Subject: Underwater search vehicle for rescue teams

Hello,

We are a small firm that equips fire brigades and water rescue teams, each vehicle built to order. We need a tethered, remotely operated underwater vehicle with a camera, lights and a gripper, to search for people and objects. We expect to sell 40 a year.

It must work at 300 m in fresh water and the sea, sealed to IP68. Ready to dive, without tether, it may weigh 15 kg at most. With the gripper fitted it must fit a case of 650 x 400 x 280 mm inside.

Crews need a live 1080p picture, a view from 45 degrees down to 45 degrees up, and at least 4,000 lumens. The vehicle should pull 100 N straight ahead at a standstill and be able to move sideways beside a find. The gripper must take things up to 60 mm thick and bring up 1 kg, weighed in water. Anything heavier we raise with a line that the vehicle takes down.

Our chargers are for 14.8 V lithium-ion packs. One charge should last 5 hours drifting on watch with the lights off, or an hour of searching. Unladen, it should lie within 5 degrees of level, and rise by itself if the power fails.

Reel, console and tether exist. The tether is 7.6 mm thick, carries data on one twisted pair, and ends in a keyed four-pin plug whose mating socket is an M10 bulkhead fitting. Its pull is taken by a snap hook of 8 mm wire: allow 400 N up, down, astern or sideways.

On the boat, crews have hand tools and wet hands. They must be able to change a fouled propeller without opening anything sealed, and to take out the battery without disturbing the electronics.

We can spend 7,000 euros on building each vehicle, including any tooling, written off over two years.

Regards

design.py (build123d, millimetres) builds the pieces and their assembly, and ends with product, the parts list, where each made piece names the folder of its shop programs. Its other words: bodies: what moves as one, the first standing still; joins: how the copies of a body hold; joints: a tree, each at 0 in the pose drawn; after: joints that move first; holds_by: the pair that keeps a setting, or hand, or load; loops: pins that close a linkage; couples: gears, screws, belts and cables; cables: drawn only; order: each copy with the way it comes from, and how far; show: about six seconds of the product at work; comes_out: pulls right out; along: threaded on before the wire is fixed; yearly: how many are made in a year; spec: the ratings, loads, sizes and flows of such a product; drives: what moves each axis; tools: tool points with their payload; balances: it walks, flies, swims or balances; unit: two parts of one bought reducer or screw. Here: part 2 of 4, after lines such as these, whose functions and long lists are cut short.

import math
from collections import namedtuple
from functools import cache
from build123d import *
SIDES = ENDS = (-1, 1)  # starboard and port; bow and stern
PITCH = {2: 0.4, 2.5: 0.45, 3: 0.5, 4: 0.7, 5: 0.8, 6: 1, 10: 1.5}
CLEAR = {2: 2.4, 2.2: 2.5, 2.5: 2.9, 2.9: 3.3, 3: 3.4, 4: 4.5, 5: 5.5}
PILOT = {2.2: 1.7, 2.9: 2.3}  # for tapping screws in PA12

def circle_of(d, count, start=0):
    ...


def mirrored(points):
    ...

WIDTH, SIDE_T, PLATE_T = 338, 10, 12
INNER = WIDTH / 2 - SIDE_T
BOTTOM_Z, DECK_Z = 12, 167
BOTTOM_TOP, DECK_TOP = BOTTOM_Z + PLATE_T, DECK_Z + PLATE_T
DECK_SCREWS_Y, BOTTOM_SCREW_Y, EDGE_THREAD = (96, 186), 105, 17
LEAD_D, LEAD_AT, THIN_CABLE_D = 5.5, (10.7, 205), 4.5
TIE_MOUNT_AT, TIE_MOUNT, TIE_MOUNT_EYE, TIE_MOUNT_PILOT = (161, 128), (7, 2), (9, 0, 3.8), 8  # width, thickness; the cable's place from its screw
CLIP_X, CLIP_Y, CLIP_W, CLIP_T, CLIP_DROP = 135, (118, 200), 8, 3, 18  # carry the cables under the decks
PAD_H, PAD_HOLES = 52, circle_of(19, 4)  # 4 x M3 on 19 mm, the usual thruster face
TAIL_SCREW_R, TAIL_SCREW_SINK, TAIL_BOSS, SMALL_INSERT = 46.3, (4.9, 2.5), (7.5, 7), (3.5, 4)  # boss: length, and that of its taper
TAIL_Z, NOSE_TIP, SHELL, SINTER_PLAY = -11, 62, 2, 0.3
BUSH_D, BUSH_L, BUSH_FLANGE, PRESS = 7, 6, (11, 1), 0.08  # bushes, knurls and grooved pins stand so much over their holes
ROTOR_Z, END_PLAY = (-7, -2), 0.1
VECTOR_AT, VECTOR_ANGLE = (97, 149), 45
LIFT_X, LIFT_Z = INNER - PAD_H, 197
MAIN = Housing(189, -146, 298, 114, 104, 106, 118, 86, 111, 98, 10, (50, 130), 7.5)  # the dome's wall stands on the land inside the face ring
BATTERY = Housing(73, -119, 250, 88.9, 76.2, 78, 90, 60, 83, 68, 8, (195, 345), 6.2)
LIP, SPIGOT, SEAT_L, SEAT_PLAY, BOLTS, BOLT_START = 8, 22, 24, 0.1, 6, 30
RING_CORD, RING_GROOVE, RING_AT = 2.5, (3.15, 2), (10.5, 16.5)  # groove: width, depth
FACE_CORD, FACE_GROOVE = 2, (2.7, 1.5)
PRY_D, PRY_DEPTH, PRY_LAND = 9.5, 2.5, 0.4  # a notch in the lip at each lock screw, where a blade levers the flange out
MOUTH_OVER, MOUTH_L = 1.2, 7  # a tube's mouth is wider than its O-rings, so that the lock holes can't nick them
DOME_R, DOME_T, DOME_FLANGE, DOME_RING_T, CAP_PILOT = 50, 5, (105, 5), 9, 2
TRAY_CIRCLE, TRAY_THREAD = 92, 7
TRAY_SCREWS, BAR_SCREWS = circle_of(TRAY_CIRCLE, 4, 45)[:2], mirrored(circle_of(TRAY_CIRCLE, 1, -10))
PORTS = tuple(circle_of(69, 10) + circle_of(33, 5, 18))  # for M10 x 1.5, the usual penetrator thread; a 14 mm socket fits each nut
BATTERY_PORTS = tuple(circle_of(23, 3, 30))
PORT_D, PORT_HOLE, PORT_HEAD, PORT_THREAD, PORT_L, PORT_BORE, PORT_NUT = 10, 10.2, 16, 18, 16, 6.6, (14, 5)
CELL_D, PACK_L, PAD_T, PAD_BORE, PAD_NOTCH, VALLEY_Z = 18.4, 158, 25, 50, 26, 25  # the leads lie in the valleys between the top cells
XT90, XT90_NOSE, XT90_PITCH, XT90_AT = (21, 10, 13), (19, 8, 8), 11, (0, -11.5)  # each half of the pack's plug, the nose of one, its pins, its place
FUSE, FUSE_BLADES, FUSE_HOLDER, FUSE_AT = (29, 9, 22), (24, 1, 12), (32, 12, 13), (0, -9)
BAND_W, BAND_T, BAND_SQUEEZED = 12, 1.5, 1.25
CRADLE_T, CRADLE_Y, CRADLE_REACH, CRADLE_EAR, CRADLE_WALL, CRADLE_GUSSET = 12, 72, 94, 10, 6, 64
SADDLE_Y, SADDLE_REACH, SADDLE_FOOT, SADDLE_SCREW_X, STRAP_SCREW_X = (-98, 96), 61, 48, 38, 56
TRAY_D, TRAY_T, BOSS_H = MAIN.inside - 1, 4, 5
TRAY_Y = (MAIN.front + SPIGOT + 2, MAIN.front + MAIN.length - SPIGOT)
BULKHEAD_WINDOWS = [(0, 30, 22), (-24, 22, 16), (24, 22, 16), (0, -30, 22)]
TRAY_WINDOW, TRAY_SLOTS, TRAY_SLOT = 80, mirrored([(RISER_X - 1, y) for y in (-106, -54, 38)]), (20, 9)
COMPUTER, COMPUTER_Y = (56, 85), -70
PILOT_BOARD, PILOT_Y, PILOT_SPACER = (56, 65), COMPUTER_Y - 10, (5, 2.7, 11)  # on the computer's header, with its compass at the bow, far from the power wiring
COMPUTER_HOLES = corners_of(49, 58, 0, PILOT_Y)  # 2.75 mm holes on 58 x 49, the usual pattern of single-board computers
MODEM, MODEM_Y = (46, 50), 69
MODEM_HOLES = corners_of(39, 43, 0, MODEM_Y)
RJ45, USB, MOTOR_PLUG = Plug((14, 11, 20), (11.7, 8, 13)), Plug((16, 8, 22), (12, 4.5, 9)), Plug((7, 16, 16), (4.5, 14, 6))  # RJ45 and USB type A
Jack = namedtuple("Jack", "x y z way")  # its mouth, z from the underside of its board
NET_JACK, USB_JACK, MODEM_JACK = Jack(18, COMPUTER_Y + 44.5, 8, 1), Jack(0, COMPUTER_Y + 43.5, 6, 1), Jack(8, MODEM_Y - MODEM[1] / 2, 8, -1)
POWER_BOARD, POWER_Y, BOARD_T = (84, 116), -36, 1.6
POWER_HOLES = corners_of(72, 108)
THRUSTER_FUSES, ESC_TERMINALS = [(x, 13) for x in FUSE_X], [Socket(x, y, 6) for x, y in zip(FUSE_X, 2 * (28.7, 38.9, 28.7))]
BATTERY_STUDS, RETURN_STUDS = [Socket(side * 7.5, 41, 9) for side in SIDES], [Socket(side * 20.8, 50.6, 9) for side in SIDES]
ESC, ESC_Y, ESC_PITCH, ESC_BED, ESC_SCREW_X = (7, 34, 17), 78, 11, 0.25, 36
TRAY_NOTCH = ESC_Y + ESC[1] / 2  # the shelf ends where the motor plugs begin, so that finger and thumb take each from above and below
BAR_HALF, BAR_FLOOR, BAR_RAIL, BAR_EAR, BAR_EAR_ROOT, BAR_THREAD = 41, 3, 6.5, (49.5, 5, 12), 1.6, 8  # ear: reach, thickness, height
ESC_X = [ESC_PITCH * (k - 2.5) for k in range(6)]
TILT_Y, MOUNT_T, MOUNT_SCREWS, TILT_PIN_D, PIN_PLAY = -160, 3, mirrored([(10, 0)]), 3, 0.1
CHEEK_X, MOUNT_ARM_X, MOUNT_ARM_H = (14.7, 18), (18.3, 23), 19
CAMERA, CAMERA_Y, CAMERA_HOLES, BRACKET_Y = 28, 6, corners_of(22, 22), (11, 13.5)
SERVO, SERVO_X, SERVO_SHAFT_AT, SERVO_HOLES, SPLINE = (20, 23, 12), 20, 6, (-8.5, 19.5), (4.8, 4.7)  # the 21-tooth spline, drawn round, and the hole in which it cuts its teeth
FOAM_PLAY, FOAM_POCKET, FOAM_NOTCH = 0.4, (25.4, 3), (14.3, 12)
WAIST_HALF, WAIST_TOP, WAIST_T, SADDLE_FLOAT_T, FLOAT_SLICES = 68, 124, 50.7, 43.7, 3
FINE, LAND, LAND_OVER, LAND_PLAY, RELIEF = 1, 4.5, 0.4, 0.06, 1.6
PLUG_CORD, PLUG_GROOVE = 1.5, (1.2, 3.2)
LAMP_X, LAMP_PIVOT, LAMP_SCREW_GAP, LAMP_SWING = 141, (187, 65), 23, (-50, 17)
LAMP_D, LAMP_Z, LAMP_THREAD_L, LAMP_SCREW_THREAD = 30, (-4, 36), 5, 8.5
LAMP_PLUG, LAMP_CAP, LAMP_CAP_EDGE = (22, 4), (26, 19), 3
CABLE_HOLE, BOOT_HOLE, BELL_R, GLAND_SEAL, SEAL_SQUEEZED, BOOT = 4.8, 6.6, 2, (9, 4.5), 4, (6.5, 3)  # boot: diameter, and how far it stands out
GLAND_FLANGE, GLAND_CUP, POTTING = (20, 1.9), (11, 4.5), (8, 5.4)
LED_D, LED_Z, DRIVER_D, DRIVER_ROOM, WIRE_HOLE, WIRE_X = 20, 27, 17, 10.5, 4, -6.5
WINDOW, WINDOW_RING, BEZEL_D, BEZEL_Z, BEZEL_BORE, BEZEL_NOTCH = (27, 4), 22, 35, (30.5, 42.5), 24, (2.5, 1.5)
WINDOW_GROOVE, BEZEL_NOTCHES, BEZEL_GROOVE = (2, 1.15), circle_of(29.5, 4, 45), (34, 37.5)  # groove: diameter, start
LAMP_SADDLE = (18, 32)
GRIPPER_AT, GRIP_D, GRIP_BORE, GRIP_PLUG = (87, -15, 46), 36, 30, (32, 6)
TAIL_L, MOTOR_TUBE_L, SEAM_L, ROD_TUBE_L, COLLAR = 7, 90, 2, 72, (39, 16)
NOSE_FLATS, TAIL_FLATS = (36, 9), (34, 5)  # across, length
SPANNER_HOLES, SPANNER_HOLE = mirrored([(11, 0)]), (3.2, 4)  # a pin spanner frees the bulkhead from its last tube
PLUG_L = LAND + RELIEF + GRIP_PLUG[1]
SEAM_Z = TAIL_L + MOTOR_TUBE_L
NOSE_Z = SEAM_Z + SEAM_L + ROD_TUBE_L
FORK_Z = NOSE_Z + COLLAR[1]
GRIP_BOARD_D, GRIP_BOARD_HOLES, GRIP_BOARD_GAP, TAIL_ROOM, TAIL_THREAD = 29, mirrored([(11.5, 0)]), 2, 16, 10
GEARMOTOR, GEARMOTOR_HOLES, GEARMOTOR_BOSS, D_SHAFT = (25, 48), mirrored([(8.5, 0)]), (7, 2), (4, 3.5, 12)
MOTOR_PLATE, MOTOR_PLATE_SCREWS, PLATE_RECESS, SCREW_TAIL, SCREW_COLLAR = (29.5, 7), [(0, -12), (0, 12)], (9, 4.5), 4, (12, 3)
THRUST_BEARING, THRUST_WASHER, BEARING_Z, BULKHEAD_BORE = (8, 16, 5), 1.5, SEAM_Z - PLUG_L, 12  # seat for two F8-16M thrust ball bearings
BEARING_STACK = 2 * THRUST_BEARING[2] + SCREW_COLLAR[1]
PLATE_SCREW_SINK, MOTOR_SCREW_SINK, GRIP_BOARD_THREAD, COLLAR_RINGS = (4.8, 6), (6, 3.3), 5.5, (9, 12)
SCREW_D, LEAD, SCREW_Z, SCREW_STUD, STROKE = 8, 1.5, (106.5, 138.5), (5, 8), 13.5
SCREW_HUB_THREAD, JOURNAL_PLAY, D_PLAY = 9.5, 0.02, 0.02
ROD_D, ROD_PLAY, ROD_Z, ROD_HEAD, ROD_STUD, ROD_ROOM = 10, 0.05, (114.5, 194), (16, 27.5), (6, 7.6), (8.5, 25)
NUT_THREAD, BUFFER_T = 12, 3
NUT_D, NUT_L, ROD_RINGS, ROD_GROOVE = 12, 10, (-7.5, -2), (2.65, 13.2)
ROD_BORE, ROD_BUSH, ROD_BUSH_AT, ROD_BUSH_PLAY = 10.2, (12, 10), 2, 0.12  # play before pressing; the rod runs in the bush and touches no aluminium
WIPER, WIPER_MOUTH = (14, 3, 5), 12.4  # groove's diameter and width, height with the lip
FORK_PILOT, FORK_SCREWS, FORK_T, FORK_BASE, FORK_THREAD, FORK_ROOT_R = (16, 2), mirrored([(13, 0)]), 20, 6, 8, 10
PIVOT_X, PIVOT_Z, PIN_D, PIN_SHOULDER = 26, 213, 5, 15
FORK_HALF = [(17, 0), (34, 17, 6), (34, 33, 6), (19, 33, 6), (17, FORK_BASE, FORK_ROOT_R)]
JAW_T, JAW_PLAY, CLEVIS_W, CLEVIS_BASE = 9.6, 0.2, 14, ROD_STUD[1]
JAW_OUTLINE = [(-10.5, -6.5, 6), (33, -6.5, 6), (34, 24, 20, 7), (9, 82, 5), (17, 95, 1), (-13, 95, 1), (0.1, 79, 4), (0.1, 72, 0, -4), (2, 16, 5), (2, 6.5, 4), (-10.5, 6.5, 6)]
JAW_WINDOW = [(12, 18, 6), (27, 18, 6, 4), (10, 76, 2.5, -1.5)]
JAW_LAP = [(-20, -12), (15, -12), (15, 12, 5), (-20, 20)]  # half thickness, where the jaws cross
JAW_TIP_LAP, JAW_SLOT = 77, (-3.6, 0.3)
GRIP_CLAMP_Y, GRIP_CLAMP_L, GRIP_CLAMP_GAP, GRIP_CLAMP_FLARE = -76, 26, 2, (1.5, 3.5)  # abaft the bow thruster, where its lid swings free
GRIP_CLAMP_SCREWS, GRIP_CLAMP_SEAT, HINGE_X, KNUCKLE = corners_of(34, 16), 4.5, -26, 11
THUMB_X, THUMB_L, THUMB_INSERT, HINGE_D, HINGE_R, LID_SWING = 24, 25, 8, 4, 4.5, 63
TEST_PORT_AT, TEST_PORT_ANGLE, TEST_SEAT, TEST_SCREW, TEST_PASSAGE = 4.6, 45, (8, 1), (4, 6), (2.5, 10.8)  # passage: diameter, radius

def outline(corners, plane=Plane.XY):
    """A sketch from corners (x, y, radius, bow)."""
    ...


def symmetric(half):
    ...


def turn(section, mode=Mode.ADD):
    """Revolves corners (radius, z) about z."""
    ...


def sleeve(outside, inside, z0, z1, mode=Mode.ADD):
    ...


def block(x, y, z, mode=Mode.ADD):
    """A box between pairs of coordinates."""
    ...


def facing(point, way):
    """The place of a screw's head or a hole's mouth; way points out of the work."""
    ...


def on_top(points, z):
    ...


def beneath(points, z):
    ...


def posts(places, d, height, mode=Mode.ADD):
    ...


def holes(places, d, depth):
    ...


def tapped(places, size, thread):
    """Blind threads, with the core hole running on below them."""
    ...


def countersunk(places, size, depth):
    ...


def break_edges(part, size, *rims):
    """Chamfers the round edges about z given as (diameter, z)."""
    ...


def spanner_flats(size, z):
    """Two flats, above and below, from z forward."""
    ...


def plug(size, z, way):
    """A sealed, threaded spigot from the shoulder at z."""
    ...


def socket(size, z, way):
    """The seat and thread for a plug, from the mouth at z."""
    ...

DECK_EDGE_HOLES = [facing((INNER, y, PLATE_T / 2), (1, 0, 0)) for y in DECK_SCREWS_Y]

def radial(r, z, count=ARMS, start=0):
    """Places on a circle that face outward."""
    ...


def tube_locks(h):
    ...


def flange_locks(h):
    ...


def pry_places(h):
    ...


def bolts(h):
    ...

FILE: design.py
@cache
def make_tube(h):
    mouth = (h.seat + MOUTH_OVER) / 2
    with BuildPart() as tube:
        sleeve(h.outside, h.inside, -h.length / 2, h.length / 2)
        for end in ENDS:  # sealing seats, with a lead-in for the O-rings
            seat = [(0, 0), (mouth + 0.3, 0), (mouth, 0.5), (mouth, MOUTH_L), (h.seat / 2, MOUTH_L + 1.7), (h.seat / 2, SEAT_L), (h.inside / 2, SEAT_L + 1), (0, SEAT_L + 1)]
            turn([(r, end * (h.length / 2 - depth)) for r, depth in seat], Mode.SUBTRACT)
        countersunk(tube_locks(h), 3, (h.outside - h.inside) / 2 + 1)
    return tube.part


@cache
def make_flange(h):
    """Its lip stands on z = 0, the end of the tube. Two O-rings seal in the tube and one under the cap."""
    spigot = h.seat - SEAT_PLAY
    with BuildPart() as flange:
        sleeve(h.flange_d, h.bore, 0, LIP)
        sleeve(spigot, h.bore, -SPIGOT, 0)
        sleeve(spigot + MOUTH_OVER, h.bore, 0.2 - MOUTH_L, 0)
        break_edges(flange, 0.5, (spigot, -SPIGOT), (h.flange_d, 0), (h.flange_d, LIP), (h.bore, LIP))
        for at in RING_AT:
            sleeve(h.flange_d, h.seat - 2 * RING_GROOVE[1], -at - RING_GROOVE[0] / 2, -at + RING_GROOVE[0] / 2, Mode.SUBTRACT)
        sleeve(h.face_ring + 2 * FACE_GROOVE[0], h.face_ring, LIP - FACE_GROOVE[1], LIP, Mode.SUBTRACT)
        holes(on_top(bolts(h), LIP), 3, LIP)
        holes(pry_places(h), PRY_D, PRY_DEPTH)
        tapped(flange_locks(h), 3, h.lock_thread)
        if h is MAIN:
            tapped(beneath(TRAY_SCREWS + BAR_SCREWS, -SPIGOT), 3, TRAY_THREAD)
    return flange.part


@cache
def make_cap(h, ports=()):
    with BuildPart() as cap:
        posts([Pos(0, 0, 0)], h.flange_d, h.cap_t)
        posts([Pos(0, 0, -CAP_PILOT)], h.bore - 0.2, CAP_PILOT)
        break_edges(cap, 0.6, (h.flange_d, h.cap_t), (h.bore - 0.2, -CAP_PILOT))
        holes(on_top(bolts(h), h.cap_t), CLEAR[3], h.cap_t)
        if ports:
            holes(on_top(ports, h.cap_t), PORT_HOLE, h.cap_t + CAP_PILOT)
    return cap.part


@cache
def make_dome():
    inside, quarter = DOME_R - DOME_T, 1 - math.sqrt(0.5)
    with BuildPart() as dome:
        turn([(inside, 0), (DOME_FLANGE[0] / 2, 0), (DOME_FLANGE[0] / 2, DOME_FLANGE[1]), (DOME_R, DOME_FLANGE[1], 0.5), (DOME_R, DOME_RING_T, 0, DOME_R * quarter),
              (0, DOME_RING_T + DOME_R), (0, DOME_RING_T + inside, 0, -inside * quarter), (inside, DOME_RING_T)])
    return dome.part


@cache
def make_dome_ring():
    with BuildPart() as ring:
        sleeve(MAIN.flange_d, 2 * DOME_R + 1, 0, DOME_RING_T)
        holes([Pos(0, 0, DOME_FLANGE[1])], DOME_FLANGE[0] + 0.4, DOME_FLANGE[1])
        break_edges(ring, 0.5, (MAIN.flange_d, DOME_RING_T), (2 * DOME_R + 1, DOME_RING_T), (DOME_FLANGE[0] + 0.4, 0))
        holes(on_top(bolts(MAIN), DOME_RING_T), CLEAR[3], DOME_RING_T)
    return ring.part


@cache
def make_pack_pad():
    with BuildPart() as pad:
        sleeve(BATTERY.inside - 0.6, PAD_BORE, 0, PAD_T)
        block((-PAD_NOTCH / 2, PAD_NOTCH / 2), (0, BATTERY.inside), (0, PAD_T), Mode.SUBTRACT)  # the leads' way over the pack
    return pad.part


def make_battery_band():
    with BuildPart() as band:
        sleeve(BATTERY.outside + 2 * BAND_T, BATTERY.outside + 0.06, 0, BAND_W)
    return band.part


def make_liner(face):
    """Rubber tape stuck in the arch of a cradle or clamp, down to y = face. The electronics tube is bare, and slides out when the clamps are off."""
    seat = MAIN.outside + 2 * BAND_SQUEEZED
    with BuildPart() as liner:
        sleeve(seat - 0.06, seat - 2 * BAND_T, 0, BAND_W)
        block((-seat, seat), (-seat, face), (0, BAND_W), Mode.SUBTRACT)
    return liner.part


PACK_SOCKET, FUSE_SOCKET = Pos(*XT90_AT, PACK_L / 2 + XT90[2]) * Rot(180, 0, 0), Pos(*FUSE_AT, -PACK_L / 2 - FUSE_HOLDER[2])


def make_battery_pack():
    """Two layers of ten cells in a sleeve, with the protection board between them, a socket at the bow and a fuse holder astern."""
    cells = [((k - (count - 1) / 2) * CELL_D, row * CELL_D * math.sqrt(0.75)) for row, count in ((-1, 3), (0, 4), (1, 3)) for k in range(count)]
    with BuildPart() as pack:
        with BuildSketch():
            with Locations(*cells):
                Circle(CELL_D / 2 + 0.9)
            Rectangle(2 * CELL_D, 2 * CELL_D)
        extrude(amount=PACK_L / 2, both=True)
        for place, body, nose in ((PACK_SOCKET, XT90, XT90_NOSE), (FUSE_SOCKET, FUSE_HOLDER, FUSE_BLADES)):
            with Locations(place):
                Box(*body, align=(Align.CENTER, Align.CENTER, Align.MIN))
                Box(*nose, align=(Align.CENTER, Align.CENTER, Align.MIN), mode=Mode.SUBTRACT)
    return pack.part


@cache
def make_plug(plug):
    """Its nose points to +z, and is drawn as tight as its sprung contacts hold it."""
    width, height, length = plug.nose
    with BuildPart() as connector:
        Box(*plug.body, align=(Align.CENTER, Align.CENTER, Align.MAX))
        Box(width + PRESS / 2, height + PRESS / 2, length, align=(Align.CENTER, Align.CENTER, Align.MIN))
    return connector.part


def make_port(kind):
    """An M10 bulkhead fitting with a groove for its face O-ring: a penetrator, or what else a port takes."""
    top_d, top = {"penetrator": (10, PORT_L), "vent": (14, 20), "switch": (15, 26), "sensor": (11, 13), "connector": (15.5, 34)}[kind]
    with BuildPart() as port:
        posts([Pos(0, 0, -PORT_THREAD)], PORT_D, PORT_THREAD)
        posts([Pos(0, 0, 0)], PORT_HEAD, 3.5)
        with BuildSketch(Plane.XY.offset(3.5)):
            RegularPolygon(6, 6, major_radius=False)
        extrude(amount=6)
        posts([Pos(0, 0, 9.5)], top_d, top - 9.5)
        sleeve(PORT_D + 4, PORT_D, 0, WINDOW_GROOVE[1], Mode.SUBTRACT)
        if kind == "penetrator":
            holes([Pos(0, 0, top)], PORT_BORE, top + PORT_THREAD)
        if kind in ("sensor", "connector"):
            holes([Pos(0, 0, top)], top_d - 5, 3)
    return port.part


def make_port_nut():
    """Draws a fitting up from inside, so that its cable never turns."""
    with BuildPart() as nut:
        with BuildSketch():
            RegularPolygon(PORT_NUT[0] / 2, 6, major_radius=False)
            Circle(PORT_D / 2, mode=Mode.SUBTRACT)
        extrude(amount=PORT_NUT[1])
    return nut.part


# ================================================================ Electronics tray and camera

BOARD_Z, ESC_Z = TRAY_T / 2 + BOSS_H, -TRAY_T / 2 - ESC[2] - ESC_BED
PILOT_Z = BOARD_Z + BOARD_T + PILOT_SPACER[2]
POWER_SCREWS = [(x, y + POWER_Y) for x, y in POWER_HOLES]
ESC_SCREWS = mirrored([(ESC_SCREW_X, ESC_Y)])
MOUNT_REACH = TRAY_Y[0] - TILT_Y


def toward_bow(points, y):
    return [facing((x, y, z), (0, -1, 0)) for x, z in points]


@cache
def make_tray():
    """Two bulkheads and the shelf between them; y is the vehicle's, and z = 0 the tube's axis."""
    front, rear = TRAY_Y
    with BuildPart() as tray:
        posts(toward_bow([(0, 0)], front + TRAY_T) + toward_bow([(0, 0)], rear), TRAY_D, TRAY_T)
        holes(toward_bow([(0, 0)], rear - TRAY_T), TRAY_WINDOW, TRAY_T)
        block((-TRAY_D, TRAY_D), (rear - TRAY_T, rear), (-TRAY_D, -TRAY_T / 2), Mode.SUBTRACT)  # the controller bar takes the lower half of the flange
        block((1 - TRAY_D / 2, TRAY_D / 2 - 1), TRAY_Y, (-TRAY_T / 2, TRAY_T / 2))
        block((-TRAY_WINDOW / 2, TRAY_WINDOW / 2), (TRAY_NOTCH, rear), (-TRAY_T / 2, TRAY_T / 2), Mode.SUBTRACT)
        for x, z, d in BULKHEAD_WINDOWS:
            holes(toward_bow([(x, z)], front), d, TRAY_T)
        holes(toward_bow(TRAY_SCREWS, front), 13, TRAY_T)  # the driver's way to the screws of the stern bulkhead
        holes(toward_bow(TRAY_SCREWS, rear - TRAY_T), CLEAR[3], TRAY_T)
        with BuildSketch():
            with Locations(*TRAY_SLOTS):
                SlotOverall(*TRAY_SLOT, rotation=90)
        extrude(amount=TRAY_T / 2, both=True, mode=Mode.SUBTRACT)
        posts(on_top(MODEM_HOLES, 0) + beneath(POWER_SCREWS, 0), 6.5, BOARD_Z)
        posts(on_top(COMPUTER_HOLES, 0), 2 * SMALL_INSERT[0], BOARD_Z)
        posts(toward_bow(MOUNT_SCREWS, front + 9), 7, 9)
        holes(on_top(MODEM_HOLES, BOARD_Z) + beneath(POWER_SCREWS, -BOARD_Z), PILOT[2.9], BOSS_H + TRAY_T)
        holes(on_top(COMPUTER_HOLES, BOARD_Z), SMALL_INSERT[0], BOSS_H + TRAY_T)
        holes(on_top(ESC_SCREWS, TRAY_T / 2), CLEAR[3], TRAY_T)
        holes(toward_bow(MOUNT_SCREWS, front), PILOT[2.9], 7.5)
    return tray.part


@cache
def make_esc_bar():
    """A comb in which the speed controllers are bedded. Two rails lead their heat to the stern flange and so to the water: 2.2 K/W, or 40 K at 18 W."""
    (front, back), rear, top = (ESC_Y + end * ESC[1] / 2 for end in ENDS), TRAY_Y[1], -TRAY_T / 2
    (reach, ear, height), bottom, inner, slot = BAR_EAR, ESC_Z - BAR_FLOOR, BAR_HALF - BAR_RAIL, ESC[0] / 2 + ESC_BED
    half = [(BAR_HALF, front, 1), (BAR_HALF, rear - ear, BAR_EAR_ROOT), (reach, rear - ear), (reach, rear), (inner, rear), (inner, back, 3.2)]
    with BuildPart() as bar:
        extrude(outline(symmetric(half), Plane.XY.offset(bottom)), top - bottom)
        for side in SIDES:
            block((side * BAR_HALF, side * reach), (back, rear), (bottom, top - height), Mode.SUBTRACT)
        for x in ESC_X:
            block((x - slot, x + slot), (front, back), (ESC_Z, top), Mode.SUBTRACT)
        tapped(on_top(ESC_SCREWS, top), 3, BAR_THREAD)
        holes(toward_bow(BAR_SCREWS, rear - ear), CLEAR[3], ear)
    return bar.part


def across(x, points, side):
    return [facing((side * x, y, z), (side, 0, 0)) for y, z in points]


SERVO_SCREWS = [(y, 0) for y in SERVO_HOLES]
SERVO_Y = (-SERVO_SHAFT_AT, SERVO[1] - SERVO_SHAFT_AT)


@cache
def make_camera_mount():
    """A fork round the tilt axis: the servo in its port arm, the pivot pin in the other."""
    half = MOUNT_ARM_H / 2
    with BuildPart() as mount:
        block((-MOUNT_ARM_X[1], MOUNT_ARM_X[1]), (MOUNT_REACH - MOUNT_T, MOUNT_REACH), (-half, half))
        for x in (MOUNT_ARM_X[0], -MOUNT_ARM_X[1]):
            extrude(outline([(-12, -half, 4), (MOUNT_REACH, -half), (MOUNT_REACH, half), (-12, half, 4)], Plane.YZ.offset(x)), MOUNT_ARM_X[1] - MOUNT_ARM_X[0])
        block(MOUNT_ARM_X, (SERVO_Y[0] - SINTER_PLAY, SERVO_Y[1] + SINTER_PLAY), (-SERVO[2] / 2 - SINTER_PLAY, SERVO[2] / 2 + SINTER_PLAY), Mode.SUBTRACT)
        holes(across(MOUNT_ARM_X[1], SERVO_SCREWS, 1), PILOT[2.2], 5)
        holes(across(MOUNT_ARM_X[1], [(0, 0)], -1), TILT_PIN_D, 5)
        holes(toward_bow(MOUNT_SCREWS, MOUNT_REACH - MOUNT_T), CLEAR[2.9], MOUNT_T)
    return mount.part


@cache
def make_camera_bracket():
    half, seat = CAMERA / 2, CAMERA_Y + BOARD_T
    with BuildPart() as bracket:
        block((-CHEEK_X[1], CHEEK_X[1]), BRACKET_Y, (-half, half))
        for x in (CHEEK_X[0], -CHEEK_X[1]):
            extrude(outline([(-6, -4, 4), (BRACKET_Y[0], -half), (BRACKET_Y[0], half), (-6, 4, 4)], Plane.YZ.offset(x)), CHEEK_X[1] - CHEEK_X[0])
        posts(toward_bow(CAMERA_HOLES, BRACKET_Y[0]), 5, BRACKET_Y[0] - seat)
        holes(toward_bow(CAMERA_HOLES, seat), PILOT[2.2], BRACKET_Y[1] - seat)
        block((-6, 6), BRACKET_Y, (-4, 4), Mode.SUBTRACT)  # for the camera's plug
        holes(across(CHEEK_X[1], [(0, 0)], 1), SPLINE[1], 4)
        holes(across(CHEEK_X[1], [(0, 0)], -1), TILT_PIN_D + PIN_PLAY, 4)
    return bracket.part


def make_camera():
    with BuildPart() as camera:
        block((-CAMERA / 2, CAMERA / 2), (CAMERA_Y, CAMERA_Y + BOARD_T), (-CAMERA / 2, CAMERA / 2))
        block((-7.5, 7.5), (0, CAMERA_Y), (-7.5, 7.5))
        block((-5, 5), (CAMERA_Y, BRACKET_Y[1]), (-2.5, 2.5))
        posts(toward_bow([(0, 0)], 0), 12, 6)
        posts(toward_bow([(0, 0)], -6), 15, 4)
        holes(toward_bow([(0, 0)], -10), 10, 1)
        holes(toward_bow(CAMERA_HOLES, CAMERA_Y), CLEAR[2.2], BOARD_T)
    return camera.part


def make_servo_case():
    with BuildPart() as case:
        block((SERVO_X, SERVO_X + SERVO[0]), SERVO_Y, (-SERVO[2] / 2, SERVO[2] / 2))
        block((MOUNT_ARM_X[1], MOUNT_ARM_X[1] + 2), (SERVO_HOLES[0] - 2.5, SERVO_HOLES[1] + 2.5), (-SERVO[2] / 2, SERVO[2] / 2))
        holes(across(MOUNT_ARM_X[1] + 2, SERVO_SCREWS, 1), CLEAR[2.2], 2)
        posts(across(SERVO_X, [(0, 0)], 1), 7.06, 5, Mode.SUBTRACT)
    return case.part


def make_servo_output():
    with BuildPart() as output:
        posts(across(CHEEK_X[0], [(0, 0)], 1), SPLINE[0], CHEEK_X[1] - CHEEK_X[0])
        posts(across(CHEEK_X[1], [(0, 0)], 1), 7, SERVO_X + 4.95 - CHEEK_X[1])
    return output.part


def plug_place(jack):
    return Location(Plane(jack[:3], x_dir=(1, 0, 0), z_dir=(0, -jack.way, 0)))


def mouth(jack, plug):
    with Locations(plug_place(jack)):
        Box(*plug.nose, align=(Align.CENTER, Align.CENTER, Align.MIN), mode=Mode.SUBTRACT)


def board(size, y, screws, parts, hole=CLEAR[2.9], jacks=()):
    """A bought board on the shelf; parts are (x, y, width, length, height) from its middle, with a negative height from its top downward."""
    with BuildPart() as unit:
        with BuildSketch():
            with Locations((0, y)):
                RectangleRounded(*size, 3)
        extrude(amount=BOARD_T)
        for x, v, width, length, height in parts:
            block((x - width / 2, x + width / 2), (y + v - length / 2, y + v + length / 2), (BOARD_T, BOARD_T + height))
        holes(on_top(screws, BOARD_T), hole, BOARD_T)
        for jack, plug in jacks:
            mouth(jack, plug)
    return unit.part


def make_computer():
    parts = [(-18, 35, 13, 17, 15), (USB_JACK.x, 35, 13, 17, 15), (NET_JACK.x, 34, 16, 21, 13), (2, -12, 16, 16, 8), (-24.5, -10, 5, 50, 8), (24, -28, 7, 9, 3)]
    return board(COMPUTER, COMPUTER_Y, COMPUTER_HOLES, parts, 2.75, [(NET_JACK, RJ45), (USB_JACK, USB)])


def make_autopilot():
    """Outputs along its stern edge, supply and sensor sockets to starboard, the servo's to port, the compass at the bow, the header's socket below."""
    return board(PILOT_BOARD, PILOT_Y, COMPUTER_HOLES, [(0, 28, 38, 8, 8), (-23, 0, 6, 40, 6), (14, -18, 10, 8, 7), (0, -28, 3, 3, 1), (-24.5, 0, 5, 50, -4.5)], 2.75)


def make_modem():
    return board(MODEM, MODEM_Y, MODEM_HOLES, [(MODEM_JACK.x, -15, 16, 20, 13), (0, 6, 30, 16, 6), (0, 21, 11, 8, 10)], jacks=[(MODEM_JACK, RJ45)])


ESC_JACK = Jack(0, ESC[1] / 2, 0, 1)


def make_esc():
    with BuildPart() as esc:
        Box(*ESC)
        fillet(esc.edges().filter_by(Axis.Y), 1.5)
        mouth(ESC_JACK, MOTOR_PLUG)
    return esc.part


@cache
def make_power_board():
    with BuildPart() as bare:
        with BuildSketch():
            RectangleRounded(*POWER_BOARD, 3)
        extrude(amount=BOARD_T)
        holes(on_top(POWER_HOLES + [terminal[:2] for terminal in ESC_TERMINALS], BOARD_T), 3.2, BOARD_T)
        holes(on_top([stud[:2] for stud in BATTERY_STUDS + RETURN_STUDS], BOARD_T), 4.4, BOARD_T)
        holes(on_top(THRUSTER_FUSES, BOARD_T), 2.4, BOARD_T)
    return bare.part


# ================================================================ Lamp

LAMP_SCREWS = [facing((LAMP_D / 2, 0, z), (1, 0, 0)) for z in (0, LAMP_SCREW_GAP)]
LAMP_PLUG_END = LAMP_Z[0] - LAND - RELIEF - LAMP_PLUG[1]
LAMP_CAP_Z = LAMP_Z[0] - LAMP_CAP[1]
SEAL_Z, GLAND_TOP = LAMP_CAP_Z + BELL_R, LAMP_PLUG_END + GLAND_CUP[1]
WINDOW_TOP, REFLECTOR_RIM = LAMP_Z[1] + WINDOW[1], LED_Z + 5


@cache
def make_lamp_body():
    """Solid in the middle, where it leads the LED's heat to the water."""
    thread = LAMP_Z[1] - LAMP_THREAD_L
    with BuildPart() as body:
        posts([Pos(0, 0, LAMP_Z[0])], LAMP_D, LAMP_Z[1] - LAMP_Z[0])
        break_edges(body, 0.6, *[(LAMP_D, z) for z in LAMP_Z])
        sleeve(LAMP_D, LAMP_D - 1.6, thread - RELIEF, thread, Mode.SUBTRACT)
        plug(LAMP_PLUG, LAMP_Z[0], -1)
        holes([Pos(0, 0, LAMP_Z[1])], LED_D + 0.2, LAMP_Z[1] - LED_Z)
        holes(beneath([(0, 0)], LAMP_PLUG_END), DRIVER_D + 0.2, DRIVER_ROOM)
        holes([Pos(WIRE_X, 0, LED_Z)], WIRE_HOLE, LED_Z - LAMP_PLUG_END)
        sleeve(WINDOW_RING + 2 * WINDOW_GROOVE[0], WINDOW_RING, LAMP_Z[1] - WINDOW_GROOVE[1], LAMP_Z[1], Mode.SUBTRACT)
        tapped(LAMP_SCREWS, 4, LAMP_SCREW_THREAD)
    return body.part


@cache
def make_lamp_cap():
    with BuildPart() as cap:
        posts([Pos(0, 0, LAMP_CAP_Z)], *LAMP_CAP)
        break_edges(cap, LAMP_CAP_EDGE, (LAMP_CAP[0], LAMP_CAP_Z))
        socket(LAMP_PLUG, LAMP_Z[0], -1)
        holes([Pos(0, 0, LAMP_Z[0])], GLAND_SEAL[0], LAMP_Z[0] - SEAL_Z)
        holes([Pos(0, 0, LAMP_Z[0])], BOOT_HOLE, LAMP_CAP[1])
        fillet([e for e in cap.faces().sort_by(Axis.Z)[0].edges() if e.radius < BOOT_HOLE], BELL_R - 0.4)
    return cap.part


def make_gland_seal():
    with BuildPart() as seal:
        sleeve(GLAND_SEAL[0], THIN_CABLE_D, SEAL_Z, SEAL_Z + GLAND_SEAL[1])
        sleeve(BOOT[0], THIN_CABLE_D, LAMP_CAP_Z - BOOT[1], SEAL_Z)
    return seal.part


@cache
def make_lamp_gland():
    """Potted on the cable's end. As the cap is screwed home, the body's end drives it onto the boot's collar, which is shut in and so bites 0.4 into the jacket."""
    with BuildPart() as gland:
        posts([Pos(0, 0, SEAL_Z + SEAL_SQUEEZED)], GLAND_SEAL[0] - 0.1, LAMP_PLUG_END - SEAL_Z - SEAL_SQUEEZED)
        posts(beneath([(0, 0)], LAMP_PLUG_END), *GLAND_FLANGE)
        posts([Pos(0, 0, LAMP_PLUG_END)], *GLAND_CUP)
        break_edges(gland, 0.3, (GLAND_SEAL[0] - 0.1, SEAL_Z + SEAL_SQUEEZED), (GLAND_CUP[0], GLAND_TOP))
        holes([Pos(0, 0, GLAND_TOP)], *POTTING)
        holes([Pos(0, 0, GLAND_TOP)], CABLE_HOLE, GLAND_TOP - SEAL_Z)
    return gland.part


BEZEL_THREAD_END = LAMP_Z[1] - 1


@cache
def make_bezel():
    """Presses the window on its O-ring; a pin spanner takes the four holes in its face."""
    with BuildPart() as bezel:
        sleeve(BEZEL_D, BEZEL_BORE, *BEZEL_Z)
        holes([Pos(0, 0, WINDOW_TOP)], WINDOW[0] + 0.3, WINDOW_TOP - BEZEL_Z[0])
        holes([Pos(0, 0, BEZEL_THREAD_END)], LAMP_D, BEZEL_THREAD_END - BEZEL_Z[0])
        holes([Pos(0, 0, BEZEL_THREAD_END + RELIEF)], LAMP_D + LAND_OVER, RELIEF)
        break_edges(bezel, 0.6, (BEZEL_D, BEZEL_Z[1]), (BEZEL_BORE, BEZEL_Z[1]))
        sleeve(BEZEL_D, BEZEL_GROOVE[0], BEZEL_GROOVE[1], BEZEL_GROOVE[1] + RELIEF, Mode.SUBTRACT)
        holes(on_top(BEZEL_NOTCHES, BEZEL_Z[1]), *BEZEL_NOTCH)
    return bezel.part


@cache
def make_reflector():
    """Stands on the LED's board, clear of its solder pads and of the window."""
    foot, top = LED_Z + BOARD_T, LAMP_Z[1] - 0.3
    with BuildPart() as reflector:
        turn([(5, foot), (5.8, foot), (LED_D / 2, REFLECTOR_RIM), (LED_D / 2, top), (LED_D / 2 - 0.9, top, 0, -0.3)])
    return reflector.part


@cache
def make_lamp_saddle():
    seat = INNER - LAMP_X
    with BuildPart() as saddle:
        block((0, seat), (-LAMP_SADDLE[0] / 2, LAMP_SADDLE[0] / 2), (LAMP_Z[0], LAMP_Z[0] + LAMP_SADDLE[1]))
        Cylinder(LAMP_D / 2, 3 * LAMP_SADDLE[1], mode=Mode.SUBTRACT)
        holes([Pos(seat - LAMP_D / 2, 0, 0) * place for place in LAMP_SCREWS], CLEAR[4], seat)
    return saddle.part

def make_led():
    with BuildPart() as led:
        Cylinder(LED_D / 2, BOARD_T, align=(Align.CENTER, Align.CENTER, Align.MIN))
        block((-LED_D, WIRE_X + 0.6), (-1.5, 1.5), (0, BOARD_T), Mode.SUBTRACT)  # the leads come up through this notch to their pads
        block((-3.5, 3.5), (-3.5, 3.5), (BOARD_T, BOARD_T + 0.8))
        with Locations((0, 0, BOARD_T + 0.8)):
            Sphere(3.2, arc_size1=0, align=(Align.CENTER, Align.CENTER, Align.MIN))
    return led.part


def make_led_driver():
    with BuildPart() as driver:
        posts([Pos(0, 0, -3)], DRIVER_D + 0.1, 3)
        block((-3, 3), (1.5, 7), (-5, -3))
    return driver.part


# ================================================================ Gripper

TAIL_END = TAIL_L + PLUG_L
PLATE_Z = BEARING_Z - MOTOR_PLATE[1]
BULKHEAD_END = SEAM_Z + SEAM_L + PLUG_L
MOTOR_SEAT = GEARMOTOR_BOSS[0] + 0.1
JAW_GAP = JAW_T + 2 * JAW_PLAY
TEST_PORT = radial(COLLAR[0] / 2 - TEST_SEAT[1], NOSE_Z + TEST_PORT_AT, 1, TEST_PORT_ANGLE)
TEST_PASSAGE_MOUTH = beneath(circle_of(2 * TEST_PASSAGE[1], 1, TEST_PORT_ANGLE), NOSE_Z - PLUG_L)


@cache
def make_gripper_tube(length):
    with BuildPart() as tube:
        sleeve(GRIP_D, GRIP_BORE, 0, length)
        break_edges(tube, 0.3, (GRIP_D, 0), (GRIP_D, length))
        socket(GRIP_PLUG, 0, 1)
        socket(GRIP_PLUG, length, -1)
    return tube.part


@cache
def make_tail_cap():
    """Too narrow inside for a nut: it is spun onto its penetrator before the board is wired."""
    with BuildPart() as cap:
        posts([Pos(0, 0, 0)], GRIP_D + 1, TAIL_L)
        break_edges(cap, 1.5, (GRIP_D + 1, 0))
        spanner_flats(TAIL_FLATS, 0)
        plug(GRIP_PLUG, TAIL_L, 1)
        holes([Pos(0, 0, TAIL_END)], TAIL_ROOM, TAIL_END - TAIL_THREAD)
        holes([Pos(0, 0, TAIL_END)], PORT_D, TAIL_END)
        tapped(on_top(GRIP_BOARD_HOLES, TAIL_END), 2, GRIP_BOARD_THREAD)
    return cap.part


@cache
def make_gripper_bulkhead():
    """Joins the two tubes, and takes the lead screw's pull on the shoulder of its bearing seat; the motor plate takes its push."""
    with BuildPart() as bulkhead:
        posts([Pos(0, 0, SEAM_Z)], GRIP_D, SEAM_L)
        plug(GRIP_PLUG, SEAM_Z, -1)
        plug(GRIP_PLUG, SEAM_Z + SEAM_L, 1)
        holes(beneath([(0, 0)], BEARING_Z), THRUST_BEARING[1], BEARING_STACK + END_PLAY)
        holes([Pos(0, 0, BULKHEAD_END)], BULKHEAD_BORE, BULKHEAD_END)
        break_edges(bulkhead, 0.3, (THRUST_BEARING[1], BEARING_Z))
        holes(on_top(MOTOR_PLATE_SCREWS, BULKHEAD_END), CLEAR[2.5], BULKHEAD_END)
        holes(on_top(MOTOR_PLATE_SCREWS, BULKHEAD_END), *PLATE_SCREW_SINK)
        holes(on_top(SPANNER_HOLES, BULKHEAD_END), *SPANNER_HOLE)
    return bulkhead.part


@cache
def make_motor_plate():
    with BuildPart() as plate:
        sleeve(MOTOR_PLATE[0], MOTOR_SEAT, PLATE_Z, BEARING_Z)
        holes([Pos(0, 0, BEARING_Z)], *PLATE_RECESS)
        break_edges(plate, 0.3, (MOTOR_PLATE[0], BEARING_Z), (MOTOR_SEAT, PLATE_Z))
        holes(on_top(GEARMOTOR_HOLES, BEARING_Z), CLEAR[3], MOTOR_PLATE[1])
        holes(on_top(GEARMOTOR_HOLES, BEARING_Z), *MOTOR_SCREW_SINK)
        holes(on_top(MOTOR_PLATE_SCREWS, BEARING_Z), 2.5, MOTOR_PLATE[1])
    return plate.part


@cache
def make_gripper_nose():
    """Wiper, bush and two O-rings; these lie 20 and more behind the wiper's lip, beyond the stroke. The port in its collar leads inside, for the vacuum test."""
    with BuildPart() as nose:
        posts([Pos(0, 0, NOSE_Z)], *COLLAR)
        posts([Pos(0, 0, FORK_Z)], *FORK_PILOT)
        break_edges(nose, 0.5, (COLLAR[0], NOSE_Z), (COLLAR[0], FORK_Z), (FORK_PILOT[0], FORK_Z + FORK_PILOT[1]))
        for z in COLLAR_RINGS:
            sleeve(COLLAR[0], COLLAR[0] - 1.6, NOSE_Z + z, NOSE_Z + z + RELIEF, Mode.SUBTRACT)
        spanner_flats(NOSE_FLATS, NOSE_Z)
        plug(GRIP_PLUG, NOSE_Z, -1)
        holes([Pos(0, 0, PIVOT_Z)], ROD_BORE, PIVOT_Z)
        holes([Pos(0, 0, PIVOT_Z)], ROD_BUSH[0], PIVOT_Z - NOSE_Z - ROD_BUSH_AT)
        holes([Pos(0, 0, PIVOT_Z)], WIPER_MOUTH, PIVOT_Z - FORK_Z)
        holes([Pos(0, 0, FORK_Z)], *WIPER[:2])
        break_edges(nose, 0.4, (ROD_BORE, NOSE_Z - PLUG_L))
        posts([Pos(0, 0, NOSE_Z + z - ROD_GROOVE[0] / 2) for z in ROD_RINGS], ROD_GROOVE[1], ROD_GROOVE[0], Mode.SUBTRACT)
        tapped(on_top(FORK_SCREWS, FORK_Z), 3, FORK_THREAD)
        posts(TEST_PORT, *TEST_SEAT, Mode.SUBTRACT)
        tapped(TEST_PORT, TEST_SCREW[0], TEST_SCREW[1] + 1.2)
        holes(TEST_PASSAGE_MOUTH, TEST_PASSAGE[0], PLUG_L + TEST_PORT_AT)
    return nose.part


def make_wiper():
    """Snaps into its groove; the lip stands out through the nose's mouth and presses on the rod."""
    (d, width, high), rod = WIPER, ROD_D / 2
    with BuildPart() as wiper:
        turn([(rod + 0.2, -width), (d / 2, -width), (d / 2, 0), (WIPER_MOUTH / 2 - 0.1, 0), (rod + 0.4, high - width), (rod - 0.15, high - width), (rod + 0.2, 0)])
    return wiper.part


@cache
def make_push_rod():
    tail, tip = ROD_Z
    with BuildPart() as rod:
        posts([Pos(0, 0, tail)], *ROD_HEAD)
        posts([Pos(0, 0, tail)], ROD_D - ROD_PLAY, tip - tail)
        posts([Pos(0, 0, tip)], *ROD_STUD)
        break_edges(rod, 0.6, (ROD_D - ROD_PLAY, tip), (ROD_STUD[0], tip + ROD_STUD[1]))
        sleeve(ROD_STUD[0], ROD_STUD[0] - 1.6, tip, tip + RELIEF, Mode.SUBTRACT)
        holes(beneath([(0, 0)], tail), *ROD_ROOM)
        holes(beneath([(0, 0)], tail), NUT_D, NUT_THREAD)
        holes(beneath([(0, 0)], tail), NUT_D - FINE, NUT_THREAD + 3)
    return rod.part


def pin_place(x):
    return facing((x, FORK_T / 2, PIVOT_Z), (0, 1, 0))


def pin_holes(xs):
    """A reamed hole in the upper cheek and a thread in the lower one."""
    holes([pin_place(x) for x in xs], PIN_D, PIN_SHOULDER)
    holes([pin_place(x) for x in xs], 4, FORK_T)


@cache
def make_fork():
    with BuildPart() as fork:
        extrude(outline(symmetric([(c[0], FORK_Z + c[1], *c[2:]) for c in FORK_HALF]), Plane.XZ), FORK_T / 2, both=True)
        block((-2 * PIVOT_X, 2 * PIVOT_X), (-JAW_GAP / 2, JAW_GAP / 2), (FORK_Z + FORK_BASE, 2 * PIVOT_Z), Mode.SUBTRACT)
        holes([Pos(0, 0, FORK_Z + FORK_BASE)], FORK_PILOT[0] + 0.1, FORK_BASE)
        holes(on_top(FORK_SCREWS, FORK_Z + FORK_BASE), CLEAR[3], FORK_BASE)
        pin_holes((-PIVOT_X, PIVOT_X))
    return fork.part


@cache
def make_clevis():
    half = CLEVIS_W / 2
    with BuildPart() as clevis:
        extrude(outline(symmetric([(half, ROD_Z[1]), (half, PIVOT_Z + half, half - 0.5)]), Plane.XZ), FORK_T / 2, both=True)
        block((-half, half), (-JAW_GAP / 2, JAW_GAP / 2), (ROD_Z[1] + CLEVIS_BASE, 2 * PIVOT_Z), Mode.SUBTRACT)
        holes([Pos(0, 0, ROD_Z[1] + CLEVIS_BASE)], ROD_STUD[0], CLEVIS_BASE)
        pin_holes((0,))
    return clevis.part


@cache
def make_jaw():
    """Lies flat, the clevis pin at the origin. Lever and tip are half thick, so the second jaw is this one turned over."""
    with BuildPart() as jaw:
        extrude(outline(JAW_OUTLINE), JAW_T / 2, both=True)
        extrude(outline(JAW_WINDOW), JAW_T / 2, both=True, mode=Mode.SUBTRACT)
        extrude(outline(JAW_LAP, Plane.XY.offset(-JAW_PLAY / 2)), JAW_T, mode=Mode.SUBTRACT)
        block((-PIVOT_X, PIVOT_X), (JAW_TIP_LAP, 2 * JAW_TIP_LAP), (-JAW_PLAY / 2, JAW_T), Mode.SUBTRACT)
        with BuildSketch():
            with Locations((sum(JAW_SLOT) / 2, 0)):
                SlotCenterToCenter(JAW_SLOT[1] - JAW_SLOT[0], PIN_D + 0.05)
            with Locations((PIVOT_X, 0)):
                Circle(PIN_D / 2)
        extrude(amount=JAW_T / 2, both=True, mode=Mode.SUBTRACT)
    return jaw.part


GRIP_CLAMP_DROP, THUMB_SEAT, HINGE_ROOM = GRIPPER_AT[2] - BOTTOM_TOP, 16, HINGE_R + 2 * SINTER_PLAY


def upright(points, y):
    return [facing((x, y, z), (0, 1, 0)) for x, z in points]


@cache
def make_gripper_clamp():
    """Hinged at the split. Its lips are flared, so that the tail cap passes when the gripper is drawn forward."""
    split, left, (out, down) = -GRIP_CLAMP_GAP / 2, HINGE_X - HINGE_R, GRIP_CLAMP_FLARE
    with BuildPart() as clamp:
        extrude(outline([(left, -GRIP_CLAMP_DROP), (23, -GRIP_CLAMP_DROP, 2), (30, -12, 2), (30, split), (left, split)]), GRIP_CLAMP_L / 2, both=True)
        block((left, HINGE_X + HINGE_ROOM), (-HINGE_ROOM, 0), (-GRIP_CLAMP_L / 2, GRIP_CLAMP_L / 2), Mode.SUBTRACT)
        extrude(outline([(left, -HINGE_ROOM), (HINGE_X + HINGE_R, -HINGE_ROOM), (HINGE_X + HINGE_R, HINGE_R, 4.4), (left, HINGE_R, 4.4)]), KNUCKLE / 2, both=True)
        Cylinder(GRIP_D / 2, GRIP_CLAMP_L, mode=Mode.SUBTRACT)
        extrude(outline(symmetric([(GRIP_D / 2 - 1, split - down), (GRIP_D / 2 - 1 + out, split)])), GRIP_CLAMP_L / 2, both=True, mode=Mode.SUBTRACT)
        holes([Pos(HINGE_X, 0, GRIP_CLAMP_L / 2)], HINGE_D, GRIP_CLAMP_L)
        holes(upright(GRIP_CLAMP_SCREWS, 0), 9, GRIP_CLAMP_DROP - GRIP_CLAMP_SEAT)
        holes(upright(GRIP_CLAMP_SCREWS, 0), CLEAR[5], GRIP_CLAMP_DROP)
        holes(upright([(THUMB_X, 0)], split), 6, THUMB_INSERT + 3)
    return clamp.part


@cache
def make_clamp_lid():
    split, left = GRIP_CLAMP_GAP / 2, HINGE_X - HINGE_R
    with BuildPart() as lid:
        extrude(outline([(left, split), (30, split), (30, THUMB_SEAT, 1), (19.3, THUMB_SEAT), (10, 25, 2), (-14, 25, 2), (left, 13, 2)]), GRIP_CLAMP_L / 2, both=True)
        Cylinder(GRIP_D / 2, GRIP_CLAMP_L, mode=Mode.SUBTRACT)
        with Locations((HINGE_X, 0, 0)):
            Cylinder(HINGE_R, GRIP_CLAMP_L)
        block((left, HINGE_X + HINGE_ROOM), (-HINGE_ROOM, HINGE_ROOM), (-KNUCKLE / 2 - SINTER_PLAY, KNUCKLE / 2 + SINTER_PLAY), Mode.SUBTRACT)
        holes([Pos(HINGE_X, 0, GRIP_CLAMP_L / 2)], HINGE_D + 2 * PIN_PLAY, GRIP_CLAMP_L)
        holes(upright([(THUMB_X, 0)], THUMB_SEAT), CLEAR[5], THUMB_SEAT)
    return lid.part


@cache
def make_gripper_board():
    with BuildPart() as bare:
        posts([Pos(0, 0, 0)], GRIP_BOARD_D, BOARD_T)
        holes(on_top(GRIP_BOARD_HOLES, BOARD_T), 2.2, BOARD_T)
    return bare.part


def d_shaft(z, play=0):
    with BuildSketch(Plane.XY.offset(z)) as section:
        Circle(D_SHAFT[0] / 2 + play)
        with Locations((D_SHAFT[1] - D_SHAFT[0] / 2 + play, 0)):
            Rectangle(D_SHAFT[0], D_SHAFT[0], align=(Align.MIN, Align.CENTER), mode=Mode.SUBTRACT)
    return section.sketch


def make_gearmotor():
    with BuildPart() as motor:
        posts([Pos(0, 0, -20)], GEARMOTOR[0], 20)
        posts([Pos(0, 0, -GEARMOTOR[1])], GEARMOTOR[0] - 0.6, GEARMOTOR[1] - 20)
        posts([Pos(0, 0, 0)], *GEARMOTOR_BOSS)
        holes([Pos(0, 0, GEARMOTOR_BOSS[1])], D_SHAFT[0] + 0.05, 10)
        holes(on_top(GEARMOTOR_HOLES, 0), 3, 6)
    return motor.part


def make_gearmotor_shaft():
    with BuildPart() as shaft:
        posts([Pos(0, 0, GEARMOTOR_BOSS[1] - 9.95)], D_SHAFT[0], 11)
        extrude(d_shaft(0), D_SHAFT[2])
    return shaft.part


SCREW_HUB_Z, D_BORE_END = BEARING_Z - SCREW_TAIL, PLATE_Z + D_SHAFT[2] + 0.3


@cache
def make_screw_hub():
    """Its collar lies between the two thrust bearings. The motor's shaft slides in a D that is broached through into the core hole of the lead screw's thread."""
    journal, size, front = THRUST_BEARING[0] - JOURNAL_PLAY, SCREW_STUD[0], SCREW_Z[0]
    with BuildPart() as hub:
        posts([Pos(0, 0, SCREW_HUB_Z)], journal, front - SCREW_HUB_Z)
        posts([Pos(0, 0, BEARING_Z + THRUST_BEARING[2])], *SCREW_COLLAR)
        break_edges(hub, 0.3, (journal, SCREW_HUB_Z), (journal, front))
        holes([Pos(0, 0, front)], size, SCREW_HUB_THREAD)
        holes([Pos(0, 0, front)], size - PITCH[size], front - D_BORE_END)
        extrude(d_shaft(SCREW_HUB_Z, D_PLAY), D_BORE_END - SCREW_HUB_Z, mode=Mode.SUBTRACT)
    return hub.part


def make_lead_screw():
    """A length of rolled Tr8 x 1.5 with the catalogue's stepped and threaded end."""
    (shoulder, tip), (size, length) = SCREW_Z, SCREW_STUD
    with BuildPart() as screw:
        posts([Pos(0, 0, shoulder)], SCREW_D, tip - shoulder)
        posts([Pos(0, 0, shoulder - length)], size, length)
        break_edges(screw, 0.5, (SCREW_D, tip), (size, shoulder - length))
        sleeve(size, size - 1.2, shoulder - RELIEF, shoulder, Mode.SUBTRACT)
    return screw.part


def make_lead_nut():
    with BuildPart() as nut:
        sleeve(NUT_D, SCREW_D + 0.05, 0, NUT_L)
        sleeve(ROD_HEAD[0], SCREW_D + 0.05, -2, 0)
    return nut.part


def make_test_screw():
    """A sealing screw with a groove under its head."""
    d, length = TEST_SCREW
    with BuildPart() as screw:
        turn([(0, -length), (d / 2 - 0.4, -length), (d / 2, 0.4 - length), (d / 2, 0), (3.8, 0), (3.8, 2.8, 0.8), (0, 2.8)])
        sleeve(d + 2.8, d, 0, 0.75, Mode.SUBTRACT)
        hex_socket(2.5, 2.8, 1.5)
    return screw.part


def make_thumb_screw():
    with BuildPart() as screw:
        posts([Pos(0, 0, -THUMB_L)], 5, THUMB_L)
        posts([Pos(0, 0, 0)], 9, 10)
        extrude(outline(symmetric([(4, 9), (4.5, 14), (9, 28, 2)]), Plane.XZ), 2, both=True)
    return screw.part


# ================================================================ Standard parts

HEADS = {"ISO4762": {2: (3.8, 2), 2.5: (4.5, 2.5), 3: (5.5, 3), 4: (7, 4), 5: (8.5, 5)}, "ISO7380": {3: (5.7, 1.65), 4: (7.6, 2.2), 5: (9.5, 2.75)},
         "ISO10642": {3: (6.72, 1.86), 5: (11.2, 3.1)}, "TAPPING": {2.2: (4.2, 1.8), 2.9: (5.5, 2.4)}}
KEYS = {"ISO4762": {2: 1.5, 2.5: 2, 3: 2.5, 4: 3, 5: 4}, "ISO7380": {3: 2, 4: 2.5, 5: 3}, "ISO10642": {3: 2, 5: 3}}


def hex_socket(key, z, depth):
    with BuildSketch(Plane.XY.offset(z)) as section:
        RegularPolygon(key / 2, 6, major_radius=False)
    extrude(section.sketch, -depth, mode=Mode.SUBTRACT)


@cache
def make_screw(standard, d, length):
    head, high = HEADS[standard][d]
    top = {"ISO4762": [(head / 2, 0), (head / 2, 0.9 * high), (0.45 * head, high), (0, high)],
           "ISO7380": [(head / 2, 0), (head / 2, 0.15 * high, 0, 0.12 * high), (0.22 * head, high), (0, high)],
           "TAPPING": [(head / 2, 0), (head / 2, 0.55 * high, 0, 0.08 * high), (0.3 * head, high), (0, high)],
           "ISO10642": [(head / 2, 0), (0, 0)]}[standard]
    tip = [(0.1 * d, -length), (d / 2, 0.8 * d - length)] if standard == "TAPPING" else [(0.38 * d, -length), (d / 2, 0.12 * d - length)]
    with BuildPart() as screw:
        turn([(0, -length), *tip, (d / 2, -high if standard == "ISO10642" else 0), *top])
        if standard == "TAPPING":
            with PolarLocations(0, 2, 0, 180):
                block((-0.25 * head, 0.25 * head), (-0.3, 0.3), (0.4 * high, high), Mode.SUBTRACT)
        else:
            hex_socket(KEYS[standard][d], top[-1][1], 0.55 * high)
    return screw.part


def make_set_screw():
    with BuildPart() as screw:
        turn([(0, -3), (1.15, -3), (1.5, -2.64), (1.5, 0), (0, 0)])
        hex_socket(1.5, 0, 1.2)
    return screw.part


def make_shoulder_screw():
    with BuildPart() as screw:
        turn([(0, -FORK_T), (1.6, -FORK_T), (2, 0.4 - FORK_T), (2, -PIN_SHOULDER), (PIN_D / 2 - 0.02, -PIN_SHOULDER), (PIN_D / 2 - 0.02, 0), (4.5, 0), (4.5, 2.5, 1.2), (0, 2.5)])
        hex_socket(3, 2.5, 1.8)
    return screw.part


def make_ring(outside, inside, z0, z1):
    with BuildPart() as ring:
        sleeve(outside, inside, z0, z1)
    return ring.part


def make_grooved_pin(d, length, start, end):
    with BuildPart() as pin:
        posts([Pos(0, 0, 0)], d, length)
        break_edges(pin, d / 10, (d, 0), (d, length))
        posts([Pos(0, 0, start)], d + PRESS, end - start)
    return pin.part


def make_window():
    with BuildPart() as window:
        posts([Pos(0, 0, 0)], *WINDOW)
    return window.part


def make_o_ring(bore, cord):
    with BuildPart() as ring:
        Torus((bore + cord) / 2, cord / 2)
    return ring.part


# ================================================================ Where things stand

def frame(origin, z, x):
    return Location(Plane(origin, x_dir=x, z_dir=z))


def thruster_frame(origin, nose, pad):
    return frame(origin, nose, Vector(pad).cross(Vector(nose)))


def housing_ends(h):
    """The bow and stern end of a tube, z pointing out of it and y up."""
    return [frame((0, h.front, h.z), (0, -1, 0), (1, 0, 0)), frame((0, h.front + h.length, h.z), (0, 1, 0), (-1, 0, 0))]


def station(y, z, up=1):
    return frame((0, y + CRADLE_T / 2, z), (0, -1, 0), (up, 0, 0))


def within(frames, places):
    return [f * p for f in frames for p in places]


def at_z(*heights):
    return [Pos(0, 0, z) for z in heights]


QUARTERS = [(side, end) for end in ENDS for side in SIDES]
VECTOR_WAY = math.sin(math.radians(VECTOR_ANGLE)), math.cos(math.radians(VECTOR_ANGLE))
THRUSTER_NAMES = ["starboard bow", "port bow", "starboard stern", "port stern", "starboard lift", "port lift"]
THRUSTERS = [thruster_frame((side * VECTOR_AT[0], end * VECTOR_AT[1], DECK_Z - PAD_H), (side * VECTOR_WAY[0], -end * VECTOR_WAY[1], 0), (0, 0, 1)) for side, end in QUARTERS]
THRUSTERS += [thruster_frame((side * LIFT_X, 0, LIFT_Z), (0, 0, -1), (side, 0, 0)) for side in SIDES]
HANDS = (1, 1, -1, -1, 1, -1)  # three of each, so that their torques cancel
SIDE_PLATES = [frame((side * INNER, 0, 0), (side, 0, 0), (0, side, 0)) for side in SIDES]
DECKS = [frame((0, 0, DECK_Z if side == end else DECK_TOP), (0, 0, side * end), (side, 0, 0)) for side, end in QUARTERS]
CLIPS = [frame((side * CLIP_X, y, DECK_Z), (0, 0, 1), (side, 0, 0)) for y in (-CLIP_Y[0], *CLIP_Y) for side in SIDES]
TOPS = [Pos(0, 0, DECK_TOP) * Rot(0, 0, 90 - 90 * end) for end in ENDS]
CRADLES = [station(end * CRADLE_Y, MAIN.z, -1) for end in ENDS]
CLAMPS = [station(end * CRADLE_Y, MAIN.z) for end in ENDS]
SADDLES = [station(y, BATTERY.z) for y in SADDLE_Y]
WAISTS = [frame((0, SADDLE_Y[1] - CRADLE_T / 2 - FOAM_PLAY - WAIST_T * k, 0), (0, -1, 0), (1, 0, 0)) for k in reversed(range(FLOAT_SLICES))]
SADDLE_FLOATS = [frame((0, SADDLE_FLOAT_T * (k + 1 - FLOAT_SLICES / 2), 0), (0, -1, 0), (1, 0, 0)) for k in range(FLOAT_SLICES)]
MAIN_ENDS, BATTERY_ENDS = housing_ends(MAIN), housing_ends(BATTERY)
MAIN_MIDDLE, BATTERY_MIDDLE = MAIN_ENDS[0] * Pos(0, 0, -MAIN.length / 2), BATTERY_ENDS[0] * Pos(0, 0, -BATTERY.length / 2)
PACK_PLUG = BATTERY_MIDDLE * PACK_SOCKET
TIE_MOUNTS = [frame((side * INNER, -TIE_MOUNT_AT[0], TIE_MOUNT_AT[1]), (-side, 0, 0), (0, 1, 0)) for side in SIDES]
TRAY, TILT = Pos(0, 0, MAIN.z), Pos(0, TILT_Y, MAIN.z)
POWER = Pos(0, POWER_Y, MAIN.z - BOARD_Z) * Rot(0, 180, 0)
ESCS = [TRAY * Pos(x, ESC_Y, ESC_Z + ESC[2] / 2) for x in ESC_X]
MOTOR_PLUGS = within(ESCS, [plug_place(ESC_JACK)])
USB_PLUG, *NET_PLUGS = within([TRAY * Pos(0, 0, BOARD_Z)], [plug_place(jack) for jack in (USB_JACK, NET_JACK, MODEM_JACK)])
LAMPS = [frame((side * LAMP_X, -LAMP_PIVOT[0], LAMP_PIVOT[1]), (0, -1, 0), (side, 0, 0)) for side in SIDES]
GRIPPER = frame(GRIPPER_AT, (0, -1, 0), (1, 0, 0))
GRIP_CLAMP = GRIPPER * Pos(0, 0, GRIPPER_AT[1] - GRIP_CLAMP_Y)
GRIP_BOARD = GRIPPER * Pos(0, 0, TAIL_END + GRIP_BOARD_GAP)
THUMB_SCREW = GRIP_CLAMP * upright([(THUMB_X, 0)], THUMB_SEAT)[0]
THRUST_SEATS = within([GRIPPER], at_z(BEARING_Z) + beneath([(0, 0)], BEARING_Z + BEARING_STACK))

# The stern cap's ports as seen from astern, counted from starboard over the top: ten outside, then five inside.
STERN_PORTS = within(MAIN_ENDS[1:], on_top(PORTS, LIP + MAIN.cap_t))
THRUSTER_PORTS, LAMP_PORTS, LEAD_PORTS, GRIPPER_PORT = (14, 13, 0, 5, 10, 12), (9, 6), (8, 7), 11
SENSOR_PORT, VENT_PORT, TETHER_PORT, SWITCH_PORT = 1, 2, 3, 4
PACK_PORTS = within(BATTERY_ENDS[1:], on_top(BATTERY_PORTS, LIP + BATTERY.cap_t))
PENETRATORS = [STERN_PORTS[k] for k in (*THRUSTER_PORTS, *LAMP_PORTS, *LEAD_PORTS, GRIPPER_PORT)] + PACK_PORTS[:2]
PENETRATORS += within([GRIPPER], beneath([(0, 0)], 0))
PORT_SEATS = STERN_PORTS + PACK_PORTS + PENETRATORS[-1:]
PORT_NUTS = within(MAIN_ENDS[1:], beneath(PORTS, LIP - CAP_PILOT)) + within(BATTERY_ENDS[1:], beneath(BATTERY_PORTS, LIP - CAP_PILOT))
PLUG_RING_AT = sum(PLUG_GROOVE) / 2

SCREWS = {  # name: standard, size, length, places
    "Frame screw": ("ISO7380", 5, 25, within(SIDE_PLATES, on_top(mirrored([(BOTTOM_SCREW_Y, BOTTOM_Z + PLATE_T / 2)]), SIDE_T)) + [d * p * Pos(0, 0, SIDE_T) for d in DECKS for p in DECK_EDGE_HOLES]),
